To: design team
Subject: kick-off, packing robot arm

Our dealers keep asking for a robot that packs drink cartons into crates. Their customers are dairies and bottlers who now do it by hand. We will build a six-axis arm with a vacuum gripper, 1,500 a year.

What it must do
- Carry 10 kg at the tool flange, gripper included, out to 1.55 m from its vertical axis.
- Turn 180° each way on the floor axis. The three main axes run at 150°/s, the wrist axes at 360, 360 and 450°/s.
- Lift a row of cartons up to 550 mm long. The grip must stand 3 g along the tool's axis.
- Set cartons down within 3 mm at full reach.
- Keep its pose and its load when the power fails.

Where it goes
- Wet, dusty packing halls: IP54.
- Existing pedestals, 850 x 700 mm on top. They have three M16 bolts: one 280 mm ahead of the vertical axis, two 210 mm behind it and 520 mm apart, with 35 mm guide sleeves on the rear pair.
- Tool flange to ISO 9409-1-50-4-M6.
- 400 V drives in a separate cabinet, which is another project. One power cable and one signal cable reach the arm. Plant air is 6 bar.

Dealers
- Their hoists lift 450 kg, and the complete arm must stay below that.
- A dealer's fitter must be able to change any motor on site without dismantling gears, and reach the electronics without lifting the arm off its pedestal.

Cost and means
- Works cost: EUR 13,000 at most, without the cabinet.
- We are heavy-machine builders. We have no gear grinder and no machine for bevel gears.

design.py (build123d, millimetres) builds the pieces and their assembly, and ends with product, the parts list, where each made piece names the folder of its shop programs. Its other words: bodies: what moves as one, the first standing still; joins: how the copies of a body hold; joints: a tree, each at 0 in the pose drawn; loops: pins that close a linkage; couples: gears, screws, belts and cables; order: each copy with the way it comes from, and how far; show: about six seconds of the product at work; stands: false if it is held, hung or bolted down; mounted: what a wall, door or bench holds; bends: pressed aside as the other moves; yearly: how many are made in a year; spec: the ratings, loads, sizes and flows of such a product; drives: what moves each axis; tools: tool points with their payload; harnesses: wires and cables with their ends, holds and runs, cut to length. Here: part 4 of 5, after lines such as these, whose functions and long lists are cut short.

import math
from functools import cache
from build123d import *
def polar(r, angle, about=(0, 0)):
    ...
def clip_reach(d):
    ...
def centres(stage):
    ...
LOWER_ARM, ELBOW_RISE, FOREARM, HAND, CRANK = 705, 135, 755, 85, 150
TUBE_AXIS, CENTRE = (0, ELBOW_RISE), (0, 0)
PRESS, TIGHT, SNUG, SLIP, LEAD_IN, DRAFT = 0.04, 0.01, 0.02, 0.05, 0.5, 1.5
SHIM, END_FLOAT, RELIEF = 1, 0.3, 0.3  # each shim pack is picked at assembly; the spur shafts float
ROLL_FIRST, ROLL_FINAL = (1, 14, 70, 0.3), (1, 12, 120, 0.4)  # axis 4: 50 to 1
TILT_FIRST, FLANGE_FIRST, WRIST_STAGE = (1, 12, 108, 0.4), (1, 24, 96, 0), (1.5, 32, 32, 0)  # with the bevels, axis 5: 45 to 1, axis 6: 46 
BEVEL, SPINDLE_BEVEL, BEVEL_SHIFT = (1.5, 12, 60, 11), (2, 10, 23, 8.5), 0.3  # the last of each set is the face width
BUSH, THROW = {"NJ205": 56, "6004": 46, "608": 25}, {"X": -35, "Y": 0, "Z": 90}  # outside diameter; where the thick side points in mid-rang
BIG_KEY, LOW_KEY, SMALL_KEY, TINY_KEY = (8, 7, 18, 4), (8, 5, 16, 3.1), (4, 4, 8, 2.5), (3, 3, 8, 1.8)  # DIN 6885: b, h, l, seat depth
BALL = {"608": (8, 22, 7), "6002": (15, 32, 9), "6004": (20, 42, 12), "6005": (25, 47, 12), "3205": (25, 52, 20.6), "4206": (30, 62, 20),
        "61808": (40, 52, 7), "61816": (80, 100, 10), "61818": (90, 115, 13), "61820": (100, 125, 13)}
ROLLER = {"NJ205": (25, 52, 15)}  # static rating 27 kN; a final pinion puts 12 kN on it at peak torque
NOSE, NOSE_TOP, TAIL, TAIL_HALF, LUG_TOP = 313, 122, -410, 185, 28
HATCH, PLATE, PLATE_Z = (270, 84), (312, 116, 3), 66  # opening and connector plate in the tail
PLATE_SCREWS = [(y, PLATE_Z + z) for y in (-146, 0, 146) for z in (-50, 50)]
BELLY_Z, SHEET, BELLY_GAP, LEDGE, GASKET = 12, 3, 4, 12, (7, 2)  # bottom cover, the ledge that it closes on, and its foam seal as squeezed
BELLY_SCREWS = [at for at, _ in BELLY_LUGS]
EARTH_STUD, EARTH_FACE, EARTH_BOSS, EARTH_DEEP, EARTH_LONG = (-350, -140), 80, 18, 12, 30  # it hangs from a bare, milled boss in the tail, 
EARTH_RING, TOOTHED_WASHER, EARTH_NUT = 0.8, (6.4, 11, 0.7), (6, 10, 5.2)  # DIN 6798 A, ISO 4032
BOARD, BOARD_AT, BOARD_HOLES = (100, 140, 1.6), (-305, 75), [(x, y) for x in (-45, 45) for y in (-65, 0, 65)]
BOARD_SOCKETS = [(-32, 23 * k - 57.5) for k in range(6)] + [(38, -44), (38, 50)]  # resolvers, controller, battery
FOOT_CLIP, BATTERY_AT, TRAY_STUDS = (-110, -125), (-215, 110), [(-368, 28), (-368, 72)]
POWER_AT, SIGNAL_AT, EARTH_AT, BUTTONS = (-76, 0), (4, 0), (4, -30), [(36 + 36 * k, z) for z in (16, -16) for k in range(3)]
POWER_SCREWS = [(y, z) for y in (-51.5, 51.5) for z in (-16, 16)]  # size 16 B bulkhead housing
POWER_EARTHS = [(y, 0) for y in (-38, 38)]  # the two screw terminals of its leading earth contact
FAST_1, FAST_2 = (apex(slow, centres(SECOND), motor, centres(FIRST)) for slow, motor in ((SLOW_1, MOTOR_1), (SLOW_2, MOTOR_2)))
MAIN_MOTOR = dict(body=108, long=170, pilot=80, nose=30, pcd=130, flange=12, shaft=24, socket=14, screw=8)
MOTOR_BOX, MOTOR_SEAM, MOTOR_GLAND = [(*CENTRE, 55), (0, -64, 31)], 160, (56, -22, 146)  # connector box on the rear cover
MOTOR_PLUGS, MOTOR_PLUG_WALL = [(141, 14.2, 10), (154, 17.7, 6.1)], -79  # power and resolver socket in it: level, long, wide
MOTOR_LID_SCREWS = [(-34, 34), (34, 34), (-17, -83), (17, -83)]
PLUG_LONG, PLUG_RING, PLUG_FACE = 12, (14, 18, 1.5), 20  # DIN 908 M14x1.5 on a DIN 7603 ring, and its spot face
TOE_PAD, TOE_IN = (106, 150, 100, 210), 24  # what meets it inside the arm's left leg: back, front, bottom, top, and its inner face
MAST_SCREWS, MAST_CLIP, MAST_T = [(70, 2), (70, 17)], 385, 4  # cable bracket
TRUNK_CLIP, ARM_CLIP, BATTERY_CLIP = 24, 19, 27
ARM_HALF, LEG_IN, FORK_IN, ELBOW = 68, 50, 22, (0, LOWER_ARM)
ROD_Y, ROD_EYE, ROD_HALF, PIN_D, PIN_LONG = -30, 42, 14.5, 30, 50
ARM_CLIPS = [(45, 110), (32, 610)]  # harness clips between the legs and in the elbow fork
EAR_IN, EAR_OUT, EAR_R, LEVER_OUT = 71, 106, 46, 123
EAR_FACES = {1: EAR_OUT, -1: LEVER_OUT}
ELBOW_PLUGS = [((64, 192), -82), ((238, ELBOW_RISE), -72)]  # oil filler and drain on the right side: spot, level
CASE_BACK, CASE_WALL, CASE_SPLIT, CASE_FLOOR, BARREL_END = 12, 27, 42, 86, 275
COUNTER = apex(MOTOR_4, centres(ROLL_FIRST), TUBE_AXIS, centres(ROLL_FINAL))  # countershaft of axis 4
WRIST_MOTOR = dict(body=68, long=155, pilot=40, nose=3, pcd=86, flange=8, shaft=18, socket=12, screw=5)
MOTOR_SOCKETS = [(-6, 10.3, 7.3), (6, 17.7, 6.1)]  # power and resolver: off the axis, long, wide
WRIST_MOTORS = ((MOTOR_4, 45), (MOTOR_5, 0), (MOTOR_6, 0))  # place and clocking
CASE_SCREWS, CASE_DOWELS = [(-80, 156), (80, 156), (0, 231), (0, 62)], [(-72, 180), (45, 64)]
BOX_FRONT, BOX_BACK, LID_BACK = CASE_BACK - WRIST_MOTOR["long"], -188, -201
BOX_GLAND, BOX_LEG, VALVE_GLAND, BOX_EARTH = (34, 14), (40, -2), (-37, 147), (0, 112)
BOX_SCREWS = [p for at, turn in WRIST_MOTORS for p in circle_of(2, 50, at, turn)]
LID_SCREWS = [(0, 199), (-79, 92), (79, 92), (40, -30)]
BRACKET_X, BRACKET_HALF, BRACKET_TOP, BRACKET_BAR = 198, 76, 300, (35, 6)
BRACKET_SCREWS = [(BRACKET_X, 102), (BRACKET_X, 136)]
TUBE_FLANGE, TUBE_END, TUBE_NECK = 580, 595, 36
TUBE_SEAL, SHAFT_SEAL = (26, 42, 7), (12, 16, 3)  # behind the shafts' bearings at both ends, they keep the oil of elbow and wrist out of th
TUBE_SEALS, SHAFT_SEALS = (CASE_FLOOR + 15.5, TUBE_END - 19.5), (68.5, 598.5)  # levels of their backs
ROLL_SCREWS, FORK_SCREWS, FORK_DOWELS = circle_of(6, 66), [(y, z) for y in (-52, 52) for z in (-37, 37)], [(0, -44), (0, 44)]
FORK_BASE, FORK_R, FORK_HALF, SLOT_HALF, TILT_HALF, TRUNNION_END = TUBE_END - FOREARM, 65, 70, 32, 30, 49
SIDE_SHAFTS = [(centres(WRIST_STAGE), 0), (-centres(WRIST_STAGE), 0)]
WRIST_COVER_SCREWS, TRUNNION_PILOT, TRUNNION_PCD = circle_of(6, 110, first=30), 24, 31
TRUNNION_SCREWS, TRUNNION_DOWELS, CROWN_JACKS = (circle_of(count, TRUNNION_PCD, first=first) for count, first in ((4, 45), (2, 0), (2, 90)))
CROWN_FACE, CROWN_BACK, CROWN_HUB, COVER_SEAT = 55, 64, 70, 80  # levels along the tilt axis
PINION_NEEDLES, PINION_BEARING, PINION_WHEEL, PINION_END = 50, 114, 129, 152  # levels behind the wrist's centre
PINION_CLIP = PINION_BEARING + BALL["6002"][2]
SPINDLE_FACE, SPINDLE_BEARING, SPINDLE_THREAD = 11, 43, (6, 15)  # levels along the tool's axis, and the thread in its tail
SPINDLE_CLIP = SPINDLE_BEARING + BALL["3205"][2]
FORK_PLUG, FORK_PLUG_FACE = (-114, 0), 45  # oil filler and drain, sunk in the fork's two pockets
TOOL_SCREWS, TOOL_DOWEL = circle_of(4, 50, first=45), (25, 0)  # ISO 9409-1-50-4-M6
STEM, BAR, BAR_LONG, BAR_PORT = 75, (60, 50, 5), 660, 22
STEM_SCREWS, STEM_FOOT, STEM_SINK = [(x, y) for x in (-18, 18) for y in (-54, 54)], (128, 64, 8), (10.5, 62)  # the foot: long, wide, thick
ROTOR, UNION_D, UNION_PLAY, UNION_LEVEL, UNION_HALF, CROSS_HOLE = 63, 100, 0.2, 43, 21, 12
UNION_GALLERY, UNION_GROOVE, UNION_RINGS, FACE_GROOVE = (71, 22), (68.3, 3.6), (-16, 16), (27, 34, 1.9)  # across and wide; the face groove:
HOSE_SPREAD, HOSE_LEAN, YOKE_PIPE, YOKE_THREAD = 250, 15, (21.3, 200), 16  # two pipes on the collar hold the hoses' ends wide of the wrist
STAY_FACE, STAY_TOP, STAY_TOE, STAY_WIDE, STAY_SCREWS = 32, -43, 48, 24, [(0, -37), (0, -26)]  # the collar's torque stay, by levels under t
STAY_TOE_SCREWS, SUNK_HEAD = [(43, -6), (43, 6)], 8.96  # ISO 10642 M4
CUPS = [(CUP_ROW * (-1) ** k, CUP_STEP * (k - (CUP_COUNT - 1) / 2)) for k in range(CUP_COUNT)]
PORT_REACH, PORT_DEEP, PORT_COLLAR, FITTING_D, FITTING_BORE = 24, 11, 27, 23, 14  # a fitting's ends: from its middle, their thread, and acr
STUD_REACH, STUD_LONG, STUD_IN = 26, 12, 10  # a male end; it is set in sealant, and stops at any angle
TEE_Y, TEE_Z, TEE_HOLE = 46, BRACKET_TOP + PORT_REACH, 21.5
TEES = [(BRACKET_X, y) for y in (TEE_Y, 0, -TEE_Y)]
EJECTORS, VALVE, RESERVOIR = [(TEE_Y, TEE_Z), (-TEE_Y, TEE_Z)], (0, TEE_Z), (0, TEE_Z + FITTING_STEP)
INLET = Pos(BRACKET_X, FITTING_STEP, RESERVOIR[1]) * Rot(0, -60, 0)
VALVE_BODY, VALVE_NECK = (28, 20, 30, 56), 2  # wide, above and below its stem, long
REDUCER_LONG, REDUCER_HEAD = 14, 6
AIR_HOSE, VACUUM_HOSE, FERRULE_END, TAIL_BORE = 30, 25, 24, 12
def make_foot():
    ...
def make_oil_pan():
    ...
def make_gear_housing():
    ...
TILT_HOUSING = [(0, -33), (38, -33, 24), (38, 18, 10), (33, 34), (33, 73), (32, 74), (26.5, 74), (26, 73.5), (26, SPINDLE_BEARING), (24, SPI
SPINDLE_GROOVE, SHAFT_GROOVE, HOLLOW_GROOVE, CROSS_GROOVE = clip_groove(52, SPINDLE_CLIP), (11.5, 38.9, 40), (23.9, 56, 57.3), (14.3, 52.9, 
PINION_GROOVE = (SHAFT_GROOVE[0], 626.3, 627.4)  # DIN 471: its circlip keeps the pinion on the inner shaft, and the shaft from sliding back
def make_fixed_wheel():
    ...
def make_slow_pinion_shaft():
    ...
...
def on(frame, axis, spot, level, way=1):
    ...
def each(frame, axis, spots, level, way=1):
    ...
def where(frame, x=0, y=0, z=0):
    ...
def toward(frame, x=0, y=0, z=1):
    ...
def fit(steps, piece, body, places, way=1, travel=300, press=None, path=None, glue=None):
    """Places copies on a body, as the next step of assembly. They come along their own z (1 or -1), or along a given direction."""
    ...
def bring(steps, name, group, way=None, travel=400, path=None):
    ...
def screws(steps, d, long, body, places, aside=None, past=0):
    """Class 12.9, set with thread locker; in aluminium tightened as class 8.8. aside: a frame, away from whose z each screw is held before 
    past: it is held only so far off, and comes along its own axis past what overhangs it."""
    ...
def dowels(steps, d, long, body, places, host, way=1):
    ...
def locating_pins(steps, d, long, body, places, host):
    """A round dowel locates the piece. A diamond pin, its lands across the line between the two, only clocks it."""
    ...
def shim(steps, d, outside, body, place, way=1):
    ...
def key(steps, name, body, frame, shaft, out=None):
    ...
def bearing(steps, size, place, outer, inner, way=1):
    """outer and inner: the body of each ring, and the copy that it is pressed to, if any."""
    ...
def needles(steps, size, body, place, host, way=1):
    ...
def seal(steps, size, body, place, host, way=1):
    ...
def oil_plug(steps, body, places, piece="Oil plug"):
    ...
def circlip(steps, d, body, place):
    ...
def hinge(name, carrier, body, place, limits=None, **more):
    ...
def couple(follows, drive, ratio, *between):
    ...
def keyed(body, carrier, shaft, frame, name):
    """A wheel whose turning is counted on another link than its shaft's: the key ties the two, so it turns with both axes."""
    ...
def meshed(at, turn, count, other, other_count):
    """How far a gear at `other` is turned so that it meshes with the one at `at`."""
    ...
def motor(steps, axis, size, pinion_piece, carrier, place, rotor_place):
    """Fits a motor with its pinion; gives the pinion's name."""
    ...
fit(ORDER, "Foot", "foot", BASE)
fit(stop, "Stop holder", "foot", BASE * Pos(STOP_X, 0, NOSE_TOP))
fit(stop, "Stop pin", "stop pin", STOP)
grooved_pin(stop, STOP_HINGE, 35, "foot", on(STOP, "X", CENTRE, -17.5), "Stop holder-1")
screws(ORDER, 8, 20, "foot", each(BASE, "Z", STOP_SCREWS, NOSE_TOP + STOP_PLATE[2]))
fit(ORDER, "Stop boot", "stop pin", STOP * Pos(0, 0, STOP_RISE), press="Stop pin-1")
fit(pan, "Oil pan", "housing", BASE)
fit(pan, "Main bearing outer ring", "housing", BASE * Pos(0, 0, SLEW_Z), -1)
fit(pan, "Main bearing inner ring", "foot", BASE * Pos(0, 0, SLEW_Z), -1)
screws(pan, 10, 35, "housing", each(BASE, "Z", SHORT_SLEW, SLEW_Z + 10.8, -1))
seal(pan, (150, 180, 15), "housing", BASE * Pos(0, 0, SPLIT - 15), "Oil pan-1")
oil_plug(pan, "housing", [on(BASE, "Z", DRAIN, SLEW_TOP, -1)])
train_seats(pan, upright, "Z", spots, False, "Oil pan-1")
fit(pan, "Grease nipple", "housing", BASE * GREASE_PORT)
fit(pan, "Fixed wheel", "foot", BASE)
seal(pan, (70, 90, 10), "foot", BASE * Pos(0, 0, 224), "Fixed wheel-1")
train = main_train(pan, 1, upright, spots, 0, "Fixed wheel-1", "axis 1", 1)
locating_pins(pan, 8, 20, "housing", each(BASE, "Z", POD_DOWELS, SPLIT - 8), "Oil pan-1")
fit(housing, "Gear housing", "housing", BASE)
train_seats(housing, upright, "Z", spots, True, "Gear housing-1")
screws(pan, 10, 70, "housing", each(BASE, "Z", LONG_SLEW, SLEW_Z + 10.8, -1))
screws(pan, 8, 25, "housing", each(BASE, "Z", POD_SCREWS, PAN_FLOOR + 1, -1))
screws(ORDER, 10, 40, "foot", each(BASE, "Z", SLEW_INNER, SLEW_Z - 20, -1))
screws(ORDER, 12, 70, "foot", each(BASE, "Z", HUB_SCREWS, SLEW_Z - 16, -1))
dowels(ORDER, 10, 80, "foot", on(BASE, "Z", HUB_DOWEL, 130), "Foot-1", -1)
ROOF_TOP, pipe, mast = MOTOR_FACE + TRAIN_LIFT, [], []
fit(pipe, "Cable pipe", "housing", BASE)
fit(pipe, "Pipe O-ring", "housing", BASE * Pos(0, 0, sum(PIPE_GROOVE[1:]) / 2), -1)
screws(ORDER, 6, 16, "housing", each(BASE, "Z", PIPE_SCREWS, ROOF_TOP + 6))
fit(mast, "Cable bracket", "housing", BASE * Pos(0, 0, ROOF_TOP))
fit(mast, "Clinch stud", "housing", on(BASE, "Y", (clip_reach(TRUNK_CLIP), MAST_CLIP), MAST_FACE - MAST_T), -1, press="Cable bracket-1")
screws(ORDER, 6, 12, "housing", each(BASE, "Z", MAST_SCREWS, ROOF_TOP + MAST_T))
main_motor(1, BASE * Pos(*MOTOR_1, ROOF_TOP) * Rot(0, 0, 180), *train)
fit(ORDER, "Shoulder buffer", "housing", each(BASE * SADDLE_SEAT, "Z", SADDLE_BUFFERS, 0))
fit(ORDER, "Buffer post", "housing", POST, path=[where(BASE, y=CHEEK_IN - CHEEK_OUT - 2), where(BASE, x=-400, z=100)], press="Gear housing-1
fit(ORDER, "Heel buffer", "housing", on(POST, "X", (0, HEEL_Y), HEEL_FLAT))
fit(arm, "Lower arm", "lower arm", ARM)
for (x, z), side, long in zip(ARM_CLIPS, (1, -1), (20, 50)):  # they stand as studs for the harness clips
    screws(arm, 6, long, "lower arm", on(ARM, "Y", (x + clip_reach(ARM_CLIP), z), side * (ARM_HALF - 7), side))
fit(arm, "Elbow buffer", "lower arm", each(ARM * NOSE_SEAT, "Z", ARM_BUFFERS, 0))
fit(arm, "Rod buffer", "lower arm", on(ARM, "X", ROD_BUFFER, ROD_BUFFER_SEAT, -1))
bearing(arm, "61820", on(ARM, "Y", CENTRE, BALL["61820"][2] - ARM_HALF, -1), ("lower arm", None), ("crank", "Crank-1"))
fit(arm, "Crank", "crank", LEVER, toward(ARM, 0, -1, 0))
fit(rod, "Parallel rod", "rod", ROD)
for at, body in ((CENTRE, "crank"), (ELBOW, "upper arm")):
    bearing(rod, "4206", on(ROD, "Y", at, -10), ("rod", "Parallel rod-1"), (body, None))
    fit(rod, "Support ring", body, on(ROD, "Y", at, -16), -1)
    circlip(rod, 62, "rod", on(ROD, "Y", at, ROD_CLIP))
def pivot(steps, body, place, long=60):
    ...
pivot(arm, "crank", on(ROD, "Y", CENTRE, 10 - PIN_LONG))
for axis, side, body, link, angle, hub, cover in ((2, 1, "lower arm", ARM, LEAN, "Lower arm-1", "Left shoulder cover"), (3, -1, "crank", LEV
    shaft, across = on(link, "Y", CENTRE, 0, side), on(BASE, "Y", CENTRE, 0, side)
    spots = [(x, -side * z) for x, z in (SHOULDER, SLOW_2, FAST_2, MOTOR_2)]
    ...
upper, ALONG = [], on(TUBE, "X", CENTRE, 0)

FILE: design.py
counter_at, (at_4, at_5, at_6) = (COUNTER[0], COUNTER[1] - ELBOW_RISE), [(y, z - ELBOW_RISE) for (y, z), _ in WRIST_MOTORS]
counter_turn = meshed(CENTRE, 0, ROLL_FINAL[2], counter_at, ROLL_FINAL[1])
DRIVE, CROSS = (on(TILT, "Y", CENTRE, 0, side) for side in (1, -1))  # the two crown wheels' shafts
shaft_turn = meshed(SIDE_SHAFTS[0], 0, WRIST_STAGE[2], CENTRE, WRIST_STAGE[1])
SHAFTS = ALONG * Rot(0, 0, shaft_turn)
COUNTER_PLACE = ALONG * Pos(*counter_at) * Rot(0, 0, counter_turn)
fit(upper, "Elbow housing", "upper arm", UPPER)
in_housing, on_tube = ("upper arm", "Elbow housing-1"), ("forearm", "Forearm tube-1")
bearing(upper, "61816", ALONG * Pos(0, 0, CASE_FLOOR), in_housing, on_tube, -1)
bearing(upper, "61818", ALONG * Pos(0, 0, BARREL_END - 27), in_housing, on_tube)
COUNTER_BUSH = ALONG * Pos(*counter_at) * Rot(0, 0, THROW["X"])
fit(upper, "Countershaft bush", "upper arm", COUNTER_BUSH * Pos(0, 0, CASE_FLOOR), -1, glue="Elbow housing-1")
bearing(upper, "608", COUNTER_PLACE * Pos(0, 0, CASE_FLOOR), ("upper arm", "Countershaft bush-1"), ("countershaft", None), -1)
shim(upper, 90, 100, "forearm", ALONG * Pos(0, 0, BARREL_END - 14))  # takes up the tube's end play
seal(upper, (100, 120, 12), "upper arm", ALONG * Pos(0, 0, BARREL_END - 1) * FLIP, "Elbow housing-1", -1)
fit(upper, "Forearm tube", "forearm", TUBE, toward(ALONG))
hollow, counter, case = [], [], []
fit(hollow, "Hollow shaft", "hollow shaft", SHAFTS)
for level, way in zip(SHAFT_SEALS, (-1, 1)):
    seal(hollow, SHAFT_SEAL, "hollow shaft", on(SHAFTS, "Z", CENTRE, level, way), "Hollow shaft-1")
needles(hollow, "HK1210", "hollow shaft", SHAFTS * Pos(0, 0, 55), "Hollow shaft-1", -1)
needles(hollow, "HK1210", "hollow shaft", SHAFTS * Pos(0, 0, 602), "Hollow shaft-1")
bring(upper, "hollow shaft", hollow, toward(ALONG), 600)
for level, back, way in zip((CASE_FLOOR - 4, TUBE_END - 12), TUBE_SEALS, (-1, 1)):
    seal(upper, TUBE_SEAL, "forearm", on(ALONG, "Z", CENTRE, back, way), "Forearm tube-1")
    bearing(upper, "6005", ALONG * Pos(0, 0, level), on_tube, ("hollow shaft", "Hollow shaft-1"), way)
fit(upper, "Roll wheel", "forearm", ALONG, -1)
screws(upper, 5, 20, "forearm", each(ALONG, "Z", ROLL_SCREWS, 74, -1))
for shaft, d, ring in (("Hollow", 25, HOLLOW_GROOVE), ("Inner", 12, SHAFT_GROOVE)):
    body = shaft.lower() + " shaft"
    if shaft == "Inner":
        fit(upper, "Inner shaft", body, SHAFTS, travel=650)
    for end, way in (("rear", -1), ("front", 1)):
        key(upper, f"{shaft.lower()} {end}", body, SHAFTS, f"{shaft} shaft-1", way)
    fit(upper, f"{shaft} shaft pinion", body, SHAFTS, press=f"{shaft} shaft-1")
    fit(upper, f"{shaft} shaft wheel", body + " wheel", SHAFTS, -1)
    fit(upper, f"Shaft circlip {d}", body, SHAFTS * Pos(0, 0, ring[1]), -1)
    hinge(body, "forearm", body, ALONG * Pos(0, 0, BARREL_END))
    keyed(body + " wheel", "upper arm", body, SHAFTS, f"{shaft.lower()} rear")
fit(upper, "Shaft circlip 12", "inner shaft", SHAFTS * Pos(0, 0, PINION_GROOVE[2]) * FLIP, -1)
fit(counter, "Countershaft", "countershaft", COUNTER_PLACE)
key(counter, "counter", "countershaft", COUNTER_PLACE, "Countershaft-1")
fit(counter, "Counter wheel", "countershaft", COUNTER_PLACE, -1, press="Countershaft-1")
bring(upper, "countershaft", counter, toward(ALONG, z=-1))
hinge("countershaft", "upper arm", "countershaft", COUNTER_PLACE * Pos(0, 0, CASE_SPLIT))
couple("countershaft", "axis 4", -ROLL_FINAL[2] / ROLL_FINAL[1], "Countershaft-1", "Roll wheel-1")
locating_pins(upper, 6, 16, "upper arm", each(UPPER, "X", CASE_DOWELS, CASE_SPLIT + 8, -1), "Elbow housing-1")
fit(case, "Gear case", "upper arm", UPPER)
fit(case, "Countershaft bush", "upper arm", COUNTER_BUSH * Pos(0, 0, CASE_WALL - BALL["608"][2]), glue="Gear case-1")
bearing(case, "608", COUNTER_PLACE * Pos(0, 0, CASE_WALL - BALL["608"][2]), ("upper arm", "Countershaft bush-2"), ("countershaft", None))
bring(upper, "gear case", case, toward(ALONG, z=-1))
screws(upper, 6, 40, "upper arm", each(UPPER, "X", CASE_SCREWS, CASE_BACK, -1))
WRIST_DRIVES = ((4, "Roll", at_4, counter_at, counter_turn, ROLL_FIRST, "countershaft", "Counter wheel-1"), (5, "Tilt", at_5, CENTRE, shaft_turn, TILT_FIRST, "hollow shaft wheel", "Hollow shaft wheel-1"),
                (6, "Flange", at_6, CENTRE, shaft_turn, FLANGE_FIRST, "inner shaft wheel", "Inner shaft wheel-1"))
for (axis, name, at, mate, turn, stage, drive, gear), (_, clock) in zip(WRIST_DRIVES, WRIST_MOTORS):
    face = ALONG * Pos(*at, CASE_BACK)
    driver = motor(upper, axis, "Wrist", f"{name} motor pinion", "upper arm", face * Rot(0, 0, clock) * FLIP, face * Rot(0, 0, meshed(mate, turn, stage[2], at, stage[1])) * FLIP)
    couple(f"motor {axis}", drive, stage[2] / stage[1], driver, gear)
oil_plug(upper, "upper arm", [on(UPPER, "Y", at, level, -1) for at, level in ELBOW_PLUGS])
bring(ORDER, "upper arm", upper, toward(UPPER))
for side, face in EAR_FACES.items():
    shim(ORDER, 22, 30, "lower arm", on(ARM, "Y", ELBOW, side * (44 - SHIM), side))  # the pin is drawn down on it, which sets the preload
    seal(ORDER, (30, 45, 5), "upper arm", on(UPPER, "Y", CENTRE, side * (EAR_IN + 0.5), side), "Elbow housing-1")
    bearing(ORDER, "32006", on(UPPER, "Y", CENTRE, side * (EAR_IN + 6), side), in_housing, ("lower arm", None))
    pivot(ORDER, "lower arm", on(ARM, "Y", ELBOW, side * 44, side))
    fit(ORDER, "Elbow cap", "upper arm", on(UPPER, "Y", CENTRE, side * (face - EAR_OUT), side), press="Elbow housing-1")
pivot(ORDER, "upper arm", on(ROD, "Y", ELBOW, 10 - PIN_LONG), 70)  # 25 mm of thread in the aluminium lever
box = []
fit(box, "Connection box", "upper arm", UPPER)
for name, at in (("Harness gland", BOX_GLAND), ("Valve gland", VALVE_GLAND)):
    fit(box, name, "upper arm", on(UPPER, "X", at, BOX_FRONT))
    fit(box, name + " nut", "upper arm", on(UPPER, "X", at, BOX_FRONT - 5, -1))
bring(ORDER, "connection box", box, toward(ALONG, z=-1))
screws(ORDER, 4, 12, "upper arm", each(UPPER, "X", BOX_SCREWS, BOX_FRONT - 5, -1))

# ================================================================ wrist, axes 5 and 6
hand, wrist = [], []
fit(hand, "Tilt housing", "hand", TILT)
fit(hand, "Spindle washer", "tool", TILT * Pos(0, 0, SPINDLE_FACE - 2))
fit(hand, "Spindle wheel", "tool", TILT)
shim(hand, 25, 32, "tool", TILT * Pos(0, 0, SPINDLE_BEARING - SHIM))  # each of the six bevels has a shim that sets it on its pair's apex
bearing(hand, "3205", TILT * Pos(0, 0, SPINDLE_BEARING), ("hand", "Tilt housing-1"), ("tool", "Tool flange-1"))
circlip(hand, 52, "hand", TILT * Pos(0, 0, SPINDLE_CLIP))
seal(hand, (40, 52, 7), "hand", TILT * Pos(0, 0, 73.5) * FLIP, "Tilt housing-1", -1)
spindle = []
fit(spindle, "Tool flange", "tool", TILT, press="Spindle wheel-1")  # drawn in by its tail's thread
key(spindle, "spindle", "tool", TILT, "Tool flange-1")
bring(hand, "spindle", spindle, toward(TILT))
screws(hand, 6, 16, "tool", TILT * Pos(0, 0, SPINDLE_FACE - 2) * FLIP)
oil_plug(hand, "hand", [TILT * Pos(0, 0, TILT_HOUSING[0][1]) * FLIP])
fit(wrist, "Wrist fork", "forearm", WRIST)
in_fork = ("forearm", "Wrist fork-1")
bring(wrist, "hand", hand, toward(TILT))
for place in (DRIVE, CROSS):  # an anvil backs the hand through the fork's opposite bore
    locating_pins(wrist, 5, 12, "hand", each(place, "Z", TRUNNION_DOWELS, TILT_HALF - 6), "Tilt housing-1")
fit(wrist, "Cross shaft", "cross shaft", CROSS)
hinge("cross shaft", "hand", "cross shaft", CROSS * Pos(0, 0, 42))
couple("cross shaft", "axis 6", -SPINDLE_BEVEL[2] / SPINDLE_BEVEL[1], "Cross shaft-1", "Spindle wheel-1")
# Each trunnion gets its pressed parts on the bench. A stepped sleeve on outer ring and collar then presses it into the fork, so no force passes through the balls.
for trunnion, place in (("Drive trunnion", DRIVE), ("Hollow trunnion", CROSS)):
    unit = []
    stub = fit(unit, trunnion, "hand", place)
    if place is DRIVE:
        locating_pins(unit, 5, 12, "hand", each(place, "Z", TRUNNION_DOWELS, CROWN_FACE - 4), stub)
    else:
        needles(unit, "HK1512", "hand", place * Pos(0, 0, 36), stub)
    shim(unit, 40, 45, "hand", place * Pos(0, 0, 45), -1)  # picked by measure: it centres the hand in the fork, without end play
    bearing(unit, "61808", place * Pos(0, 0, 38), in_fork, ("hand", stub), -1)
    seal(wrist, (40, 47, 4), "forearm", place * Pos(0, 0, SLOT_HALF + 1), "Wrist fork-1")
    bring(wrist, trunnion.lower(), unit, toward(place))
for side, at, place, body, drive, shaft in ((1, SIDE_SHAFTS[0], DRIVE, "hand", "axis 5", "Hollow"), (-1, SIDE_SHAFTS[1], CROSS, "cross shaft", "crown wheel", "Inner")):
    pinion_body, unit, lid = f"{shaft.lower()} bevel", [], []
    back = on(WRIST, "X", at, 0) * FLIP
    needles(wrist, "HK2216", "forearm", back * Pos(0, 0, PINION_NEEDLES), "Wrist fork-1")
    bevel = fit(unit, "Bevel pinion", pinion_body, back)
    shim(unit, 15, 21, pinion_body, back * Pos(0, 0, PINION_BEARING - SHIM))
    bearing(unit, "6002", back * Pos(0, 0, PINION_BEARING), ("forearm", None), (pinion_body, bevel))
    bring(wrist, pinion_body, unit, toward(back))
    circlip(wrist, 32, "forearm", back * Pos(0, 0, PINION_CLIP))
    fit(wrist, "Pinion spacer", pinion_body, back)
    key(wrist, "bevel", pinion_body, back, bevel, 1)
    spur = fit(wrist, "Wrist wheel", pinion_body, on(back, "Z", CENTRE, PINION_END if side > 0 else PINION_WHEEL, -side), toward(back), press=bevel)
    fit(wrist, "Pinion washer", pinion_body, back * Pos(0, 0, PINION_END))
    screws(wrist, 5, 12, pinion_body, back * Pos(0, 0, PINION_END + 2))
    if side > 0:
        shim(wrist, 40, 45, body, place * Pos(0, 0, CROWN_FACE - SHIM))
        crown = fit(wrist, "Flanged crown wheel", body, place * Pos(0, 0, centres(WRIST_STAGE)))
        screws(wrist, 5, 40, body, each(place, "Z", TRUNNION_SCREWS, CROWN_BACK))
    else:
        screws(wrist, 5, 25, "hand", each(place, "Z", TRUNNION_SCREWS, TRUNNION_END))
        fit(wrist, "Shaft circlip 15", body, place * Pos(0, 0, CROSS_GROOVE[1] + 0.1))  # leads the pinion's thrust through the crown wheel's hub to the cover
        shim(wrist, 15, 21, body, place * Pos(0, 0, CROWN_FACE - SHIM))
        key(wrist, "crown", body, place, "Cross shaft-1", 1)
        crown = fit(wrist, "Crown wheel", drive, place * Pos(0, 0, centres(WRIST_STAGE)))
        keyed(drive, "forearm", body, place, "crown")
    shim(wrist, 15, 21, body, place * Pos(0, 0, CROWN_HUB))
    cover = fit(lid, "Wrist cover", "forearm", on(WRIST, "Y", CENTRE, 0, side))
    bearing(lid, "6002", place * Pos(0, 0, CROWN_HUB + SHIM), ("forearm", cover), (body, None), -1)
    bring(wrist, f"{shaft.lower()} side cover", lid, toward(place))
    screws(wrist, 4, 12, "forearm", each(WRIST, "Y", WRIST_COVER_SCREWS, side * (FORK_HALF + 3), side))
    hinge(pinion_body, "forearm", pinion_body, back * Pos(0, 0, (PINION_NEEDLES + PINION_CLIP) / 2))
    couple(pinion_body, drive, -BEVEL[2] / BEVEL[1], bevel, crown)
    couple(f"{shaft.lower()} shaft", pinion_body, 1, f"{shaft} shaft pinion-1", spur)
oil_plug(wrist, "forearm", [on(WRIST, "Z", FORK_PLUG, side * FORK_PLUG_FACE, side) for side in (1, -1)])
locating_pins(ORDER, 6, 16, "forearm", each(TUBE, "X", FORK_DOWELS, TUBE_END - 8), "Forearm tube-1")
bring(ORDER, "wrist", wrist, toward(ALONG))
screws(ORDER, 8, 30, "forearm", each(TUBE, "X", FORK_SCREWS, TUBE_FLANGE, -1), ALONG)

# ================================================================ gripper and air
collar, stem, gripper, air = [], [], [], []
STAY = TOOL * Rot(0, 0, 180)
UNION = STAY * Pos(0, 0, UNION_LEVEL)
fit(collar, "Union collar", "hand", UNION)
for level in UNION_RINGS:
    fit(collar, "Union O-ring", "hand", UNION * Pos(0, 0, level), toward(UNION, z=level), 40)
fit(collar, "Torque stay", "hand", STAY, -1)
screws(collar, 4, 14, "hand", each(UNION, "Z", STAY_TOE_SCREWS, -UNION_HALF - SHEET, -1))
for side in (1, -1):
    corner = UNION * Rot(0, 0, -90 * side) * Pos(HOSE_SPREAD, 0, 0) * Rot(180 - side * HOSE_LEAN, 0, 0)
    fit(collar, "Yoke pipe", "hand", on(corner, "X", CENTRE, STUD_IN - PORT_REACH - YOKE_PIPE[1]))
    fit(collar, "Yoke elbow", "hand", corner, toward(corner, 1, 0, 0))
    fit(collar, "Vacuum fitting", "hand", corner * Pos(0, 0, PORT_REACH))
fit(stem, "Gripper stem", "tool", TOOL)
bring(stem, "union collar", collar, toward(TOOL, z=-1), 200)
dowels(ORDER, 6, 16, "tool", on(TOOL, "Z", TOOL_DOWEL, -8), "Tool flange-1")
bring(ORDER, "rotary union", stem, toward(TOOL), 200)
screws(ORDER, 6, 70, "tool", each(TOOL, "Z", TOOL_SCREWS, STEM_SINK[1]))
fit(ORDER, "Sunk screw M4x8", "hand", each(STAY, "X", STAY_SCREWS, STAY_FACE + SHEET), travel=100)
fit(ORDER, "Stem O-ring", "tool", TOOL * Pos(0, 0, STEM - FACE_GROOVE[2] / 2))
fit(gripper, "Gripper bar", "tool", GRIPPER)
for side in (1, -1):
    fit(gripper, "Bar plug", "tool", on(GRIPPER, "Y", CENTRE, side * BAR_LONG / 2, side), glue="Gripper bar-1")  # bedded in sealant, as the bar holds the vacuum
fit(gripper, "Rivet nut", "tool", each(GRIPPER, "Z", STEM_SCREWS, -BAR[1] / 2, -1), press="Gripper bar-1")
fit(gripper, "Suction cup", "tool", each(GRIPPER, "Z", CUPS, BAR[1] / 2))
bring(ORDER, "gripper", gripper, toward(TOOL), 200)
screws(ORDER, 6, 20, "tool", each(TOOL, "Z", STEM_SCREWS, STEM - 8, -1), TOOL)
fit(air, "Hose bracket", "upper arm", UPPER)
UNDER_TEES = each(UPPER, "Z", TEES, BRACKET_TOP - BRACKET_BAR[1], -1)  # a plug or bush through the bracket draws each tee down on it
for (x, y), under in zip(TEES, UNDER_TEES):
    tee = []
    fit(tee, "Pipe tee", "upper arm", UPPER * Pos(x, y, TEE_Z) * Rot(0, -90 * bool(y), 0))
    if y:
        fit(tee, "Ejector", "upper arm", on(UPPER, "X", (y, TEE_Z), x - PORT_REACH, -1))
        fit(tee, "Vacuum fitting", "upper arm", on(UPPER, "X", (y, TEE_Z), x + PORT_REACH))
    else:
        fit(tee, "Solenoid valve", "upper arm", on(UPPER, "X", VALVE, x - PORT_REACH - VALVE_NECK, -1))
        fit(tee, "Corner elbow", "upper arm", UPPER * Pos(x, *RESERVOIR))
        fit(tee, "Inlet elbow", "upper arm", UPPER * INLET, toward(UPPER, 0, 1, 0))
        fit(tee, "Air fitting", "upper arm", UPPER * INLET * Pos(0, 0, PORT_REACH))
        fit(tee, "Air reservoir", "upper arm", on(UPPER, "X", RESERVOIR, x - PORT_REACH, -1))
    bring(air, f"tee {len(PLACES['Pipe tee'])}", tee, toward(UPPER), path=[[120 * v for v in toward(UPPER, 0, y, 0)]] if y else None)
    fit(air, "Reducing bush" if y else "Pipe plug", "upper arm", under, travel=60)
fit(air, "Push-in fitting", "upper arm", UNDER_TEES[0] * Pos(0, 0, REDUCER_HEAD), travel=60)
fit(air, "Vacuum switch", "upper arm", UNDER_TEES[2] * Pos(0, 0, REDUCER_HEAD), travel=60)
bring(ORDER, "air unit", air, toward(UPPER))
for side in (1, -1):
    screws(ORDER, 6, 14, "upper arm", each(UPPER, "Y", BRACKET_SCREWS, side * (BRACKET_HALF + BRACKET_BAR[1]), side))

# ================================================================ what closes round the harness, the electrics in the foot, and the last covers
# The incoming earth lies on the bare boss under a nut of its own, and the motors' earth under a second nut on the same stud
EARTH = on(BASE, "Z", EARTH_STUD, EARTH_FACE, -1)
SECOND_RING = TOOTHED_WASHER[2] + EARTH_RING + EARTH_NUT[2]
fit(ORDER, "Earth stud", "foot", EARTH * Pos(0, 0, EARTH_LONG - EARTH_DEEP))
fit(ORDER, "Toothed washer", "foot", EARTH)
BEFORE_WIRING = fit(ORDER, "Earth nut", "foot", EARTH * Pos(0, 0, SECOND_RING - EARTH_NUT[2]))
fit(ORDER, "Toothed washer", "foot", EARTH * Pos(0, 0, SECOND_RING + EARTH_RING))
fit(ORDER, "Earth nut", "foot", EARTH * Pos(0, 0, 2 * SECOND_RING - EARTH_NUT[2]))
fit(ORDER, "Pipe grommet", "housing", BASE * Pos(0, 0, ROOF_TOP + 6), press="Cable pipe-1", path=[where(BASE, z=30), where(BASE, x=-90), where(BASE, x=-300, y=-130)])
fit(ORDER, "Trunk clip", "housing", on(BASE, "Y", (0, MAST_CLIP), MAST_FACE), path=[where(BASE, y=14), where(BASE, x=-100), where(BASE, x=-300, y=-130)])
fit(ORDER, "Lock nut M6", "housing", on(BASE, "Y", (clip_reach(TRUNK_CLIP), MAST_CLIP), MAST_FACE + 2), path=[where(BASE, y=32), where(BASE, x=-100), where(BASE, x=-300, y=-130)])
for (x, z), face, side, lift in zip(ARM_CLIPS, (LEG_IN, -FORK_IN), (1, -1), (LEG_IN - TOE_IN + 2, 16)):
    out = [[lift * v for v in toward(ARM, 0, -side, 0)], [300 * v for v in toward(ARM, 1, 0, 0)]]
    fit(ORDER, "Arm clip", "lower arm", on(ARM, "Y", (x, z), face, -side), path=out)
    fit(ORDER, "Lock nut M6", "lower arm", on(ARM, "Y", (x + clip_reach(ARM_CLIP), z), face - 2 * side, -side), path=out)
LEAD_SIDE = {1: -1, 2: 1, 3: -1}  # which of its two entries each large motor uses
for axis, side in LEAD_SIDE.items():
    place = MOTORS[axis][2]
    fit(ORDER, "Motor gland", "housing", on(place, "X", MOTOR_GLAND[1:], side * MOTOR_GLAND[0], side), path=[[12 * v for v in toward(place, side, 0, 0)], [200 * v for v in toward(place)]])
    fit(ORDER, "Blanking plug", "housing", on(place, "X", MOTOR_GLAND[1:], -side * MOTOR_GLAND[0], -side))
    fit(ORDER, "Main motor lid", "housing", place)
    screws(ORDER, 4, 12, "housing", each(place, "Z", MOTOR_LID_SCREWS, MOTOR_SEAM + 2))
belly, tray, panel, PANEL = [], [], [], on(BASE, "X", (0, PLATE_Z), TAIL - SHEET)
TRAY_TOP = BELLY_Z + SHEET
fit(belly, "Bottom cover", "foot", BASE * Pos(0, 0, BELLY_Z - SHEET))

fit(belly, "Clinch stud", "foot", each(BASE, "Z", [CLIP_STUD, *TRAY_STUDS], BELLY_Z - SHEET), -1, press="Bottom cover-1")
fit(belly, "Cover gasket", "foot", BASE * Pos(0, 0, BELLY_Z), glue="Bottom cover-1")
fit(belly, "Trunk clip", "foot", BASE * Pos(*FOOT_CLIP, BELLY_Z) * Rot(0, 0, -90))
fit(belly, "Lock nut M6", "foot", on(BASE, "Z", CLIP_STUD, BELLY_Z + 2))
bring(ORDER, "bottom cover", belly, toward(BASE, z=-1))
screws(ORDER, 6, 12, "foot", each(BASE, "Z", BELLY_SCREWS, BELLY_Z - SHEET, -1))
fit(tray, "Board tray", "foot", BASE * Pos(0, 0, BELLY_Z))
fit(tray, "Standoff", "foot", each(BASE, "Z", BOARD_POSTS, BELLY_Z), -1, press="Board tray-1")
fit(tray, "Clinch stud", "foot", on(BASE, "Z", BATTERY_STUD, BELLY_Z), -1, press="Board tray-1")
fit(tray, "Measuring board", "foot", BASE * Pos(*BOARD_AT, BELLY_Z + 10))
screws(tray, 3, 6, "foot", each(BASE, "Z", BOARD_POSTS, BELLY_Z + 10 + BOARD[2]))
fit(tray, "Battery clip", "foot", BASE * Pos(*BATTERY_AT, TRAY_TOP) * Rot(0, 0, -90))
fit(tray, "Battery", "foot", on(BASE, "X", (BATTERY_AT[1], TRAY_TOP + BATTERY_CLIP / 2 + 2), BATTERY_AT[0]))
JOINS.append(["Battery-1", "Battery clip-1", "clamp"])
fit(tray, "Lock nut M6", "foot", on(BASE, "Z", BATTERY_STUD, TRAY_TOP + 2))
THROUGH_HATCH = [where(BASE, z=16), where(BASE, y=-20), where(BASE, x=-300)]
bring(ORDER, "tray", tray, path=THROUGH_HATCH)
fit(ORDER, "Lock nut M6", "foot", each(BASE, "Z", TRAY_STUDS, TRAY_TOP), path=THROUGH_HATCH)
fit(panel, "Connector plate", "foot", PANEL)
fit(panel, "Power socket", "foot", on(PANEL, "Z", POWER_AT, 0, -1))
screws(panel, 4, 12, "foot", each(on(PANEL, "Z", POWER_AT, 0, -1), "Z", POWER_SCREWS, 4))
fit(panel, "Lock nut M4", "foot", each(on(PANEL, "Z", POWER_AT, SHEET), "Z", POWER_SCREWS, 0))
PLATE_EARTH = fit(panel, "Clinch stud", "foot", on(PANEL, "Z", EARTH_AT, 0), -1, press="Connector plate-1")
fit(panel, "Toothed washer", "foot", on(PANEL, "Z", EARTH_AT, SHEET))
fit(panel, "Earth nut", "foot", on(PANEL, "Z", EARTH_AT, SHEET + TOOTHED_WASHER[2] + EARTH_RING))
for name, spots in (("Signal socket", [SIGNAL_AT]), ("Brake button", BUTTONS)):
    fit(panel, name, "foot", each(PANEL, "Z", spots, 0, -1))
    fit(panel, name + " nut", "foot", each(PANEL, "Z", spots, SHEET))
bring(ORDER, "connector plate", panel, toward(PANEL, z=-1))
screws(ORDER, 6, 12, "foot", each(BASE, "X", PLATE_SCREWS, TAIL - SHEET, -1))
ARM_EARTH = screws(ORDER, 4, 6, "upper arm", on(UPPER, "X", BOX_EARTH, BOX_FRONT - 5 - EARTH_RING, -1))
fit(ORDER, "Box lid", "upper arm", UPPER, toward(ALONG, z=-1))
screws(ORDER, 4, 16, "upper arm", each(UPPER, "X", LID_SCREWS, BOX_BACK - 8, -1))
for name in ("M4x12", "M4x16", "M5x16", "M6x40", "M8x25", "M8x30"):  # painted over with the robot
    PIECES["Screw " + name]["finish"] = ORANGE
PIECES["Screw M8x35"]["finish"] = PIECES["Washer M8"]["finish"] = "#8c2410 paint"

# Rails, all from the cabinet, whose stop chain cuts the drives and lets the brakes fall in:
#   motors 1 to 3   400 V, 4.8 A, one drive each, limited to 11.5, 11.5 and 7.5 A; power socket pins 1 to 9; 0.75 mm2
#   motors 4 to 6   400 V, 1.2 A, one drive each, limited to 1.8, 1.7 and 0.6 A; power socket pins 10 to 18; 0.75 mm2
#   brakes          24 V, 3 x 0.6 A and 3 x 0.3 A; pins 23 to 34, each through the resting contact of its release button
#   brake release   24 V, pin 35, to the working contacts of the six buttons
#   gripper         24 V, 0.2 A; pins 36 to 40: two outputs stop the ejectors and blow off, so without current it holds on; one input reads the vacuum switch
#   earth           from the socket's leading contact to the connector plate and to the foot's earth stud, and from that stud to each motor and the connection box
#   measuring       24 V, 0.1 A, and RS-485 through the signal socket to the board, which feeds and reads the six resolvers
#   turn counters   3.6 V from the battery while the 24 V are off: 20 bursts of 0.5 ms a second take 0.3 mA, which it gives for three years
# The screens end on the last pin of their plugs at the board, and aren't listed as cores
def end(on_copy, by, frame, at, out, row=(1, 0, 0), **more):
    return {"on": on_copy, "by": by, "at": where(frame, *at), "out": toward(frame, *out), "row": toward(frame, *row), **more}


def hold(frame, at, along, **how):
    return {"at": where(frame, *at), "along": toward(frame, *along), **how}


def clipped(piece, number, d):
    return hold(PLACES[piece][number - 1], (0, 0, d / 2 + 2), (0, 1, 0), by=f"{piece}-{number}", after=f"{piece}-{number}")


def fitted(on_copy, piece, number):
    return end(on_copy, "fitting", PLACES[piece][number - 1], (2, 0, FERRULE_END), (0, 0, 1), drawn=f"{piece}-{number}")


def led(frame, *points):
    return [where(frame, *p) for p in points]


def covered(cover, *via):
    return {"via": list(via), "cover": cover}


def earth(start, finish, size):
    return ["PE", start, finish, f"{size} mm2 green-yellow flex 600 V", 0]


# The plate is wired on the bench, and the robot's harness comes finished and tested, with a plug or ring at each end; two plug pairs join them behind the hatch.
SOCKET_EARTHS = [end("Power socket-1", "ferrule", PANEL, (POWER_AT[0] + y, z, 12), (0, 0, 1)) for y, z in POWER_EARTHS]
panel_ends = {"power": end("Connector plate-1", "heavy-duty 40", PANEL, (*POWER_AT, 12), (0, 0, 1), drawn="Power socket-1", amps=16),
              "plate": end(PLATE_EARTH, "ring M6", PANEL, (*EARTH_AT, SHEET + TOOTHED_WASHER[2]), (-1, 0, 0), (0, 0, 1)), "earth": SOCKET_EARTHS[1]}
ends = {"valve": end("Solenoid valve-1", "M12 5", PLACES["Solenoid valve"][0], (0, 16, VALVE_BODY[3]), (0, 0, 1), fitted_in_place=True),
        "frame": end("Earth stud-1", "ring M6", EARTH, (0, 0, SECOND_RING), (6, 1, 0), (0, 0, 1)),
        "star": {"by": "splice", "at": where(BASE, -260, -154, 48), "along": toward(BASE, 1, 0, 0)},
        "arm_star": {"by": "splice", "at": where(UPPER, -165, -15, 92), "along": toward(UPPER, 0, 1, 0), "body": "upper arm"},
        "arm": end(ARM_EARTH, "ring M4", UPPER, (BOX_FRONT - 5, *BOX_EARTH), (0, 1, 0), (-1, 0, 0))}
for name, plug, y in (("phases", "Mini-Fit 2x9", -120), ("controls", "Micro-Fit 2x9", -70)):
    panel_ends[name] = {"by": plug, "at": where(BASE, -235, y, 40), "out": toward(BASE, -1, 0, 0), "row": toward(BASE, 0, 1, 0), "mates": "Robot." + name}
    ends[name] = {**panel_ends[name], "out": toward(BASE, 1, 0, 0), "mates": "Panel." + name}
panel_wires = [earth("earth.1", "plate.1", 2.5)]
panel_runs = [["earth", 130, *led(BASE, (-355, -45, 50)), "plate"],
              covered("ties", "buttons", 95, "panel"), covered("ties", "power", 90, "panel"),  # the bights let the plate come off far enough to part the plugs
              covered("ties", "panel", 180, *led(BASE, (-285, -110, 95), (-305, -135, 65)), "phases"), covered("ties", "panel", 175, *led(BASE, (-280, -70, 95), (-295, -50, 62)), "controls")]
wires, cables, runs = [earth("frame.1", "star.1", 2.5), earth("star.1", "arm_star.1", 2.5), earth("arm_star.1", "arm.1", 1.5)], [], []
RESOLVER_TAILS, BUTTON_TAILS, WRIST_TAILS = (160, 165, 170, 180, 195, 210), (75, 110, 145, 90, 120, 150), {4: 140, 5: 200, 6: 118}
holds = {"resolvers": hold(BASE, (-215, 14, 46), (2, -3, -1)),
         "foot": clipped("Trunk clip", 2, TRUNK_CLIP), "mast": clipped("Trunk clip", 1, TRUNK_CLIP), "shoulder": clipped("Arm clip", 1, ARM_CLIP), "elbow": clipped("Arm clip", 2, ARM_CLIP),
         "pipe": hold(BASE, (0, 0, ROOF_TOP + 2), (0, 0, 1), by="Pipe grommet-1", after="Pipe grommet-1"),
         "gland": hold(UPPER, (BOX_FRONT + 8, *BOX_GLAND), (1, 0, 0), by="Harness gland-1"), "box": hold(UPPER, (-183, 30, 60), (0, 0, 1)),
         "tie": hold(MOTORS[1][2], (0, -105, MOTOR_GLAND[2]), (1, 0, -1), tie="Main motor-1"), "outlet": hold(UPPER, (BOX_FRONT + 4, *VALVE_GLAND), (1, 0, 0), by="Valve gland-1")}
for axis, (case, _, place) in MOTORS.items():
    power, sensor, (amps, coil) = f"m{axis}", f"s{axis}", (4.8, 0.6) if axis < 4 else (1.2, 0.3)
    if axis < 4:
        holds[f"g{axis}"] = hold(PLACES["Motor gland"][axis - 1], (0, 0, 8), (0, 0, 1), by=f"Motor gland-{axis}", after=f"Motor gland-{axis}")
        for name, plug, (level, *_) in zip((power, sensor), ("Mini-Fit 2x3", "JST XH 6"), MOTOR_PLUGS):  # the housings go on after the gland, and pass its tapped hole
            ends[name] = end(case, plug, place, (0, MOTOR_PLUG_WALL, level), (0, 1, 0), fitted_in_place=True)
            runs.append([f"g{axis}", 100 if name == sensor else 90, name])
    else:
        for name, plug, (y, *_) in zip((power, sensor), ("Micro-Fit 2x3", "JST XH 6"), MOTOR_SOCKETS):
            ends[name] = end(case, plug, place, (0, y, WRIST_MOTOR["long"]), (0, 0, 1), keyed="numbered sleeves and stepped lengths")
            runs.append(["box", WRIST_TAILS[axis] - 12 * (name != sensor), *led(UPPER, (-188, -5, 115), (-188, 5, 152), (-180, 40, 140)) * (axis == 5), name])
    ends[f"r{axis}"] = {"board": "Measuring board-1", "ref": f"J{axis}", "keyed": "numbered sleeves and stepped lengths", "after": "@tray"}
    panel_ends[f"b{axis}"] = end(f"Brake button-{axis}", "solder", PANEL, (*BUTTONS[axis - 1], 20), (0, 0, 1), pitch=2.8)
    for k, (phase, colour) in enumerate((("U", "black"), ("V", "brown"), ("W", "grey"))):
        pin, kind = 3 * axis - 2 + k, f"0.75 mm2 {colour} flex 600 V"
        panel_wires.append([f"{phase}{axis}", f"power.{pin}", f"phases.{pin}", kind, amps])
        wires.append([f"{phase}{axis}", f"phases.{pin}", f"{power}.{k + 1}", kind, amps])
    panel_wires += [[f"BRAKE{axis}", f"power.{21 + 2 * axis}", f"b{axis}.1", "AWG24 orange", coil], [f"COIL{axis}", f"b{axis}.2", f"controls.{2 * axis - 1}", "AWG24 red", coil],
                    ["0V", f"power.{22 + 2 * axis}", f"controls.{2 * axis}", "AWG24 blue", coil], ["RELEASE", f"b{axis - 1}.3" if axis > 1 else "power.35", f"b{axis}.3", "AWG24 violet", 0.6]]
    wires += [earth("star.1" if axis < 4 else "arm_star.1", f"{power}.4", 0.75),
              [f"COIL{axis}", f"controls.{2 * axis - 1}", f"{power}.5", "AWG24 red flex", coil], ["0V", f"controls.{2 * axis}", f"{power}.6", "AWG24 blue flex", coil]]
    windings = zip((f"EXC{axis}", "GND", f"SIN{axis}", "REF", f"COS{axis}", "REF"), ("white", "brown", "green", "yellow", "grey", "pink"))
    cables.append({"kind": "3x2x0.14 screened robot cable", "d": 5, "from": f"r{axis}", "to": sensor, "cores": [[net, str(k + 1), str(k + 1), colour, 0.01] for k, (net, colour) in enumerate(windings)]})
    runs.append([f"r{axis}", RESOLVER_TAILS[axis - 1], *led(BASE, (-300, 0.8 * (BOARD_AT[1] + BOARD_SOCKETS[axis - 1][1]), 72)), "resolvers"])
    panel_runs.append([f"b{axis}", BUTTON_TAILS[axis - 1], "buttons"])
GRIP = (("LET_GO", "white"), ("BLOW_OFF", "grey"), ("0V", "blue"), ("SENSE_24V", "brown"), ("GRIPPED", "black"))
panel_wires += [[net, f"power.{36 + k}", f"controls.{13 + k}", f"AWG24 {colour}", 0.2] for k, (net, colour) in enumerate(GRIP)]
cables.append({"kind": "5x0.25 robot cable", "d": 5.2, "from": "controls", "to": "valve", "cores": [[net, str(13 + k), str(k + 1), colour, 0.2] for k, (net, colour) in enumerate(GRIP)]})
# Axis 1: the trunk makes one free turn round the axis in the foot, which winds and unwinds like a clock spring
COIL = [(*polar(r, angle), z) for r, angle, z in ((160, -90, 28), (155, -30, 28), (145, 30, 28), (135, 90, 30), (110, 150, 42), (55, 200, 75), (0, 0, 170))]
runs += [["frame", 90, "star"], covered("ties", "star", 155, *led(BASE, (-200, -152, 40)), "foot"), ["phases", 120, "foot"], ["controls", 140, "foot"], covered("ties", "resolvers", 195, "foot"),
         covered("braid", "foot", 1095, *led(BASE, *COIL), "pipe"), covered("sleeve", "pipe", 90, "mast"),
         covered("red sleeve", "mast", 230, *led(BASE, (-35, 25, 440), (-95, 78, 446)), "g1"),
         covered("red sleeve", "mast", 360, *led(BASE, (-40, 20, 455), (-115, 115, 480), (-170, 165, 462)), "tie",
                 345, *led(BASE, (-245, 190, 395), (-205, 275, 355), (-140, 350, 340)), "g2"),
         covered("red sleeve", "mast", 615, *led(BASE, (-45, 0, 425), (-100, -30, 350), (-150, -140, 312), (-175, -260, 320), (-140, -355, 336)), "g3"),
         covered("sleeve", "mast", 420, *led(ARM, (0, 30, -20)), "shoulder"), covered("sleeve", "shoulder", 505, *led(ARM, (45, 25, 250), (35, 0, 500)), "elbow"),
         covered("sleeve", "elbow", 255, *led(UPPER, (-10, 5, -5)), "gland"), ["gland", 72, "box"], ["box", 135, "outlet"], ["box", 65, "arm_star"], ["box", 75, "arm"],
         ["outlet", 325, *led(UPPER, (-70, -45, 160), (-25, -55, 235), (20, -10, 285)), "valve"]]
LINK = (("+24V", "red", 0.1), ("GND", "blue", 0.1), ("LINK_A", "white", 0.02), ("LINK_B", "brown", 0.02))

HARNESSES = [
    {"name": "Robot", "after": BEFORE_WIRING, "ends": ends, "holds": holds, "runs": runs, "wires": wires, "cables": cables},
    {"name": "Panel", "after": "@tray", "ends": panel_ends, "runs": panel_runs, "wires": panel_wires,
     "holds": {"buttons": hold(BASE, (-360, -10, 96), (0, 1, 0)), "panel": hold(BASE, (-315, -80, 66), (3, -1, 0))}},
    {"name": "Earth lead", "after": "Toothed washer-1", "ends": {"stud": end("Earth stud-1", "ring M6", EARTH, (0, 0, TOOTHED_WASHER[2]), (2, -1, 0), (0, 0, 1)), "socket": SOCKET_EARTHS[0]},
     "runs": [["stud", 230, *led(BASE, (-310, -125, 60), (-290, -110, 28), (-335, -105, 30)), "socket"]], "wires": [earth("socket.1", "stud.1", 2.5)]},
    {"name": "Switch lead", "runs": [["switch", 135, *led(UPPER, (185, -35, 232), (160, -12, 250)), "valve"]],
     "ends": {"switch": end("Vacuum switch-1", "lead", PLACES["Vacuum switch"][0], (0, 0, 32), (0, 0, 1)), "valve": end("Solenoid valve-1", "M8 3", PLACES["Solenoid valve"][0], (-7, VALVE_BODY[2], 16), (0, 1, 0))},
     "cables": [{"kind": "2x0.14 cable", "d": 3, "from": "switch", "to": "valve", "cores": [[net, str(k + 1), str(k + 1), colour, 0.01] for k, (net, colour) in enumerate(GRIP[3:])]}]},
    {"name": "Serial link", "after": "@tray",
     "ends": {"board": {"board": "Measuring board-1", "ref": "J7"}, "socket": end("Connector plate-1", "M23 12", PANEL, (*SIGNAL_AT, 14), (0, 0, 1), drawn="Signal socket-1")},
     "runs": [["socket", 345, *led(BASE, (-330, -15, 85), (-250, -40, 102), (-205, -10, 102), (-235, 28, 95)), "board"]],
     "cables": [{"kind": "2x2x0.25 screened cable", "d": 5, "from": "socket", "to": "board", "cores": [[net, str(k + 1), str(k + 1), *rest] for k, (net, *rest) in enumerate(LINK)]}]},
    {"name": "Battery lead", "after": "Battery-1",
     "ends": {"board": {"board": "Measuring board-1", "ref": "J8"}, "cell": end("Battery-1", "lead", PLACES["Battery"][0], (0, 0, -26), (0, 0, -1), pitch=2)},
     "runs": [covered("twisted", "cell", 60, "board")], "wires": [["BAT", "cell.1", "board.1", "AWG24 red", 0.01], ["GND", "cell.2", "board.2", "AWG24 black", 0.01]]}]


def hose(name, kind, d, start, finish, *via, holds=None):
    HARNESSES.append({"name": name, "ends": {"a": start, "b": finish}, "holds": holds or {}, "runs": [["a", *via, "b"]], "cables": [{"kind": kind, "d": d, "from": "a", "to": "b"}]})


VALVE_PLACE = PLACES["Solenoid valve"][0]
for k, (x, level) in enumerate(VALVE_FEEDS):
    hose(f"Ejector feed {k + 1}", "black PU hose 8x6", 8, end("Solenoid valve-1", "fitting", VALVE_PLACE, (x, VALVE_BODY[2], level), (0, 1, 0)),
         end(f"Ejector-{k + 1}", "fitting", PLACES["Ejector"][k], (0, 28, 125), (0, 1, 0)), 160, *led(UPPER, (90, math.copysign(28, x), 248)))
hose("Blow-off line", "black PU hose 6x4", 6, end("Solenoid valve-1", "fitting", VALVE_PLACE, (VALVE_BLOW_OFF[0], VALVE_BODY[2], VALVE_BLOW_OFF[1]), (0, 1, 0)),
     end("Push-in fitting-1", "fitting", PLACES["Push-in fitting"][0], (0, 0, PUSH_IN), (0, 0, 1)), 100, *led(UPPER, (175, 25, 240)))
# The air hose arches over the elbow, is tied three times to the rod, drops between the cheeks and sweeps round the foot.
# Ahead of the foot it makes a slack loop to the plant's outlet, which axis 1 takes up at 180 degrees
ROD_TIES = (("upper", -48, 11, 520, -0.28), ("middle", -37, 15, 433, -0.05), ("lower", -37, 15, 346, 0))  # behind the rod's eyes, off its side, up it, lean
hose("Air supply", "black rubber hose 30x19", AIR_HOSE, fitted("Inlet elbow-1", "Air fitting", 1), {"by": "open", "at": where(BASE, 380, 550, 15), "out": toward(BASE, 1, -0.5, 1.2)},
     920, *led(BASE, (980, 38, 1330), (880, 30, 1425), (735, 20, 1460), (570, 10, 1425), (440, 0, 1320)), "upper", 88, "middle", 87, "lower",
     2200, *led(BASE, (85, 5, 880), (-10, 20, 765), (-110, 100, 565), (-135, 155, 420), (-150, 225, 250), (-95, 260, 120), (-25, 270, 52), (90, 260, 24),
                (300, 235, 260), (420, 275, 300), (470, 400, 280), (425, 505, 200)),
     holds={name: hold(ROD, (x, ROD_HALF + y, z), (lean, 0, 1), tie="Parallel rod-1") for name, x, y, z, lean in ROD_TIES})
# Each vacuum hose crosses the forearm and hangs behind the wrist in an S, whose slack is that of axes 4 and 5
VACUUM_WAYS = [(870, [(1035, 75, 1035), (995, 140, 925), (960, 175, 880), (935, 205, 830), (930, 235, 775), (945, 255, 715), (990, 270, 670), (1100, 260, 585)]),
               (870, [(1035, -65, 1030), (1000, -125, 920), (960, -155, 875), (935, -185, 825), (935, -215, 765), (950, -235, 710), (995, -255, 665), (1100, -255, 580)])]
for k, (long, way) in enumerate(VACUUM_WAYS, 1):
    hose(f"Vacuum hose {k}", "grey PU hose 25x19", VACUUM_HOSE, fitted(f"Pipe tee-{2 * k - 1}", "Vacuum fitting", k + 2), fitted(f"Yoke elbow-{k}", "Vacuum fitting", k), long, *led(BASE, *way))


def copies(name, piece):
    return [place * piece for place in PLACES[name]]


if __name__ == "__main__":
    assembly = Compound(children=[
        *copies("Foot", make_foot()),  # Foot
        *copies("Stop holder", make_stop_holder()),  # Stop holder
        *copies("Stop pin", make_stop_pin()),  # Stop pin
        *copies("Grooved pin 10x35", make_dowel(10 + PRESS, 35)),  # Grooved pin 10x35
        *copies("Screw M8x20", make_cap_screw(8, 20)),  # Screw M8x20
        *copies("Stop boot", make_stop_boot()),  # Stop boot
        *copies("Screw M8x25", make_cap_screw(8, 25)),  # Screw M8x25
        *copies("Oil pan", make_oil_pan()),  # Oil pan
        *copies("Main bearing outer ring", make_main_bearing_ring(True)),  # Main bearing outer ring
        *copies("Main bearing inner ring", make_main_bearing_ring(False)),  # Main bearing inner ring
        *copies("Screw M10x35", make_cap_screw(10, 35)),  # Screw M10x35
        *copies("Lip seal 150x180x15", make_lip_seal(150, 180, 15)),  # Lip seal 150x180x15
        *copies("Oil plug", make_oil_plug()),  # Oil plug
        *copies("Sealing ring", make_ring(*PLUG_RING)),  # Sealing ring
        *copies("Slow shaft bush", make_slow_shaft_bush()),  # Slow shaft bush
        *copies("Fast shaft bush", make_fast_shaft_bush()),  # Fast shaft bush
        *copies("Grease nipple", make_grease_nipple_nipple()),  # Grease nipple
        *copies("Bearing NJ205 outer ring", make_roller_ring(ROLLER["NJ205"], True)),  # Bearing NJ205 outer ring
        *copies("Bearing NJ205 inner ring", make_roller_ring(ROLLER["NJ205"], False)),  # Bearing NJ205 inner ring
        *copies("Bearing 6004 outer ring", make_ball_ring(BALL["6004"], True)),  # Bearing 6004 outer ring
        *copies("Bearing 6004 inner ring", make_ball_ring(BALL["6004"], False)),  # Bearing 6004 inner ring
        *copies("Fixed wheel", make_fixed_wheel()),  # Fixed wheel
        *copies("Lip seal 70x90x10", make_lip_seal(70, 90, 10)),  # Lip seal 70x90x10
        *copies("Fast pinion shaft", make_fast_pinion_shaft()),  # Fast pinion shaft
        *copies("Key 8x7x18", make_key(BIG_KEY)),  # Key 8x7x18
        *copies("Fast wheel", make_fast_wheel()),  # Fast wheel
        *copies("Slow pinion shaft", make_slow_pinion_shaft()),  # Slow pinion shaft
        *copies("Slow wheel", make_slow_wheel()),  # Slow wheel
        *copies("Dowel 8x20", make_dowel(8, 20)),  # Dowel 8x20
        *copies("Diamond pin 8x20", make_diamond_pin(8, 20)),  # Diamond pin 8x20
        *copies("Diamond pin 6x16", make_diamond_pin(6, 16)),  # Diamond pin 6x16
        *copies("Gear housing", make_gear_housing()),  # Gear housing
        *copies("Screw M10x70", make_cap_screw(10, 70)),  # Screw M10x70
        *copies("Screw M10x40", make_cap_screw(10, 40)),  # Screw M10x40
        *copies("Screw M12x70", make_cap_screw(12, 70)),  # Screw M12x70
        *copies("Dowel 10x80", make_dowel(10, 80)),  # Dowel 10x80
        *copies("Cable pipe", make_cable_pipe()),  # Cable pipe
        *copies("Pipe O-ring", make_o_ring(71, 3)),  # Pipe O-ring
        *copies("Screw M6x16", make_cap_screw(6, 16)),  # Screw M6x16
        *copies("Cable bracket", make_cable_bracket()),  # Cable bracket
        *copies("Clinch stud", make_clinch_stud()),  # Clinch stud
        *copies("Trunk clip", make_p_clip(TRUNK_CLIP)),  # Trunk clip
        *copies("Lock nut M6", make_lock_nut(6, 10, 5.2, 7)),  # Lock nut M6
        *copies("Pipe grommet", make_pipe_grommet()),  # Pipe grommet
        *copies("Screw M6x12", make_cap_screw(6, 12)),  # Screw M6x12
        *copies("Main motor", make_motor_case(MAIN_MOTOR)),  # Main motor
        *copies("Main motor brake", make_motor_brake(MAIN_MOTOR)),  # Main motor brake
        *copies("Main motor resolver", make_motor_resolver(MAIN_MOTOR)),  # Main motor resolver
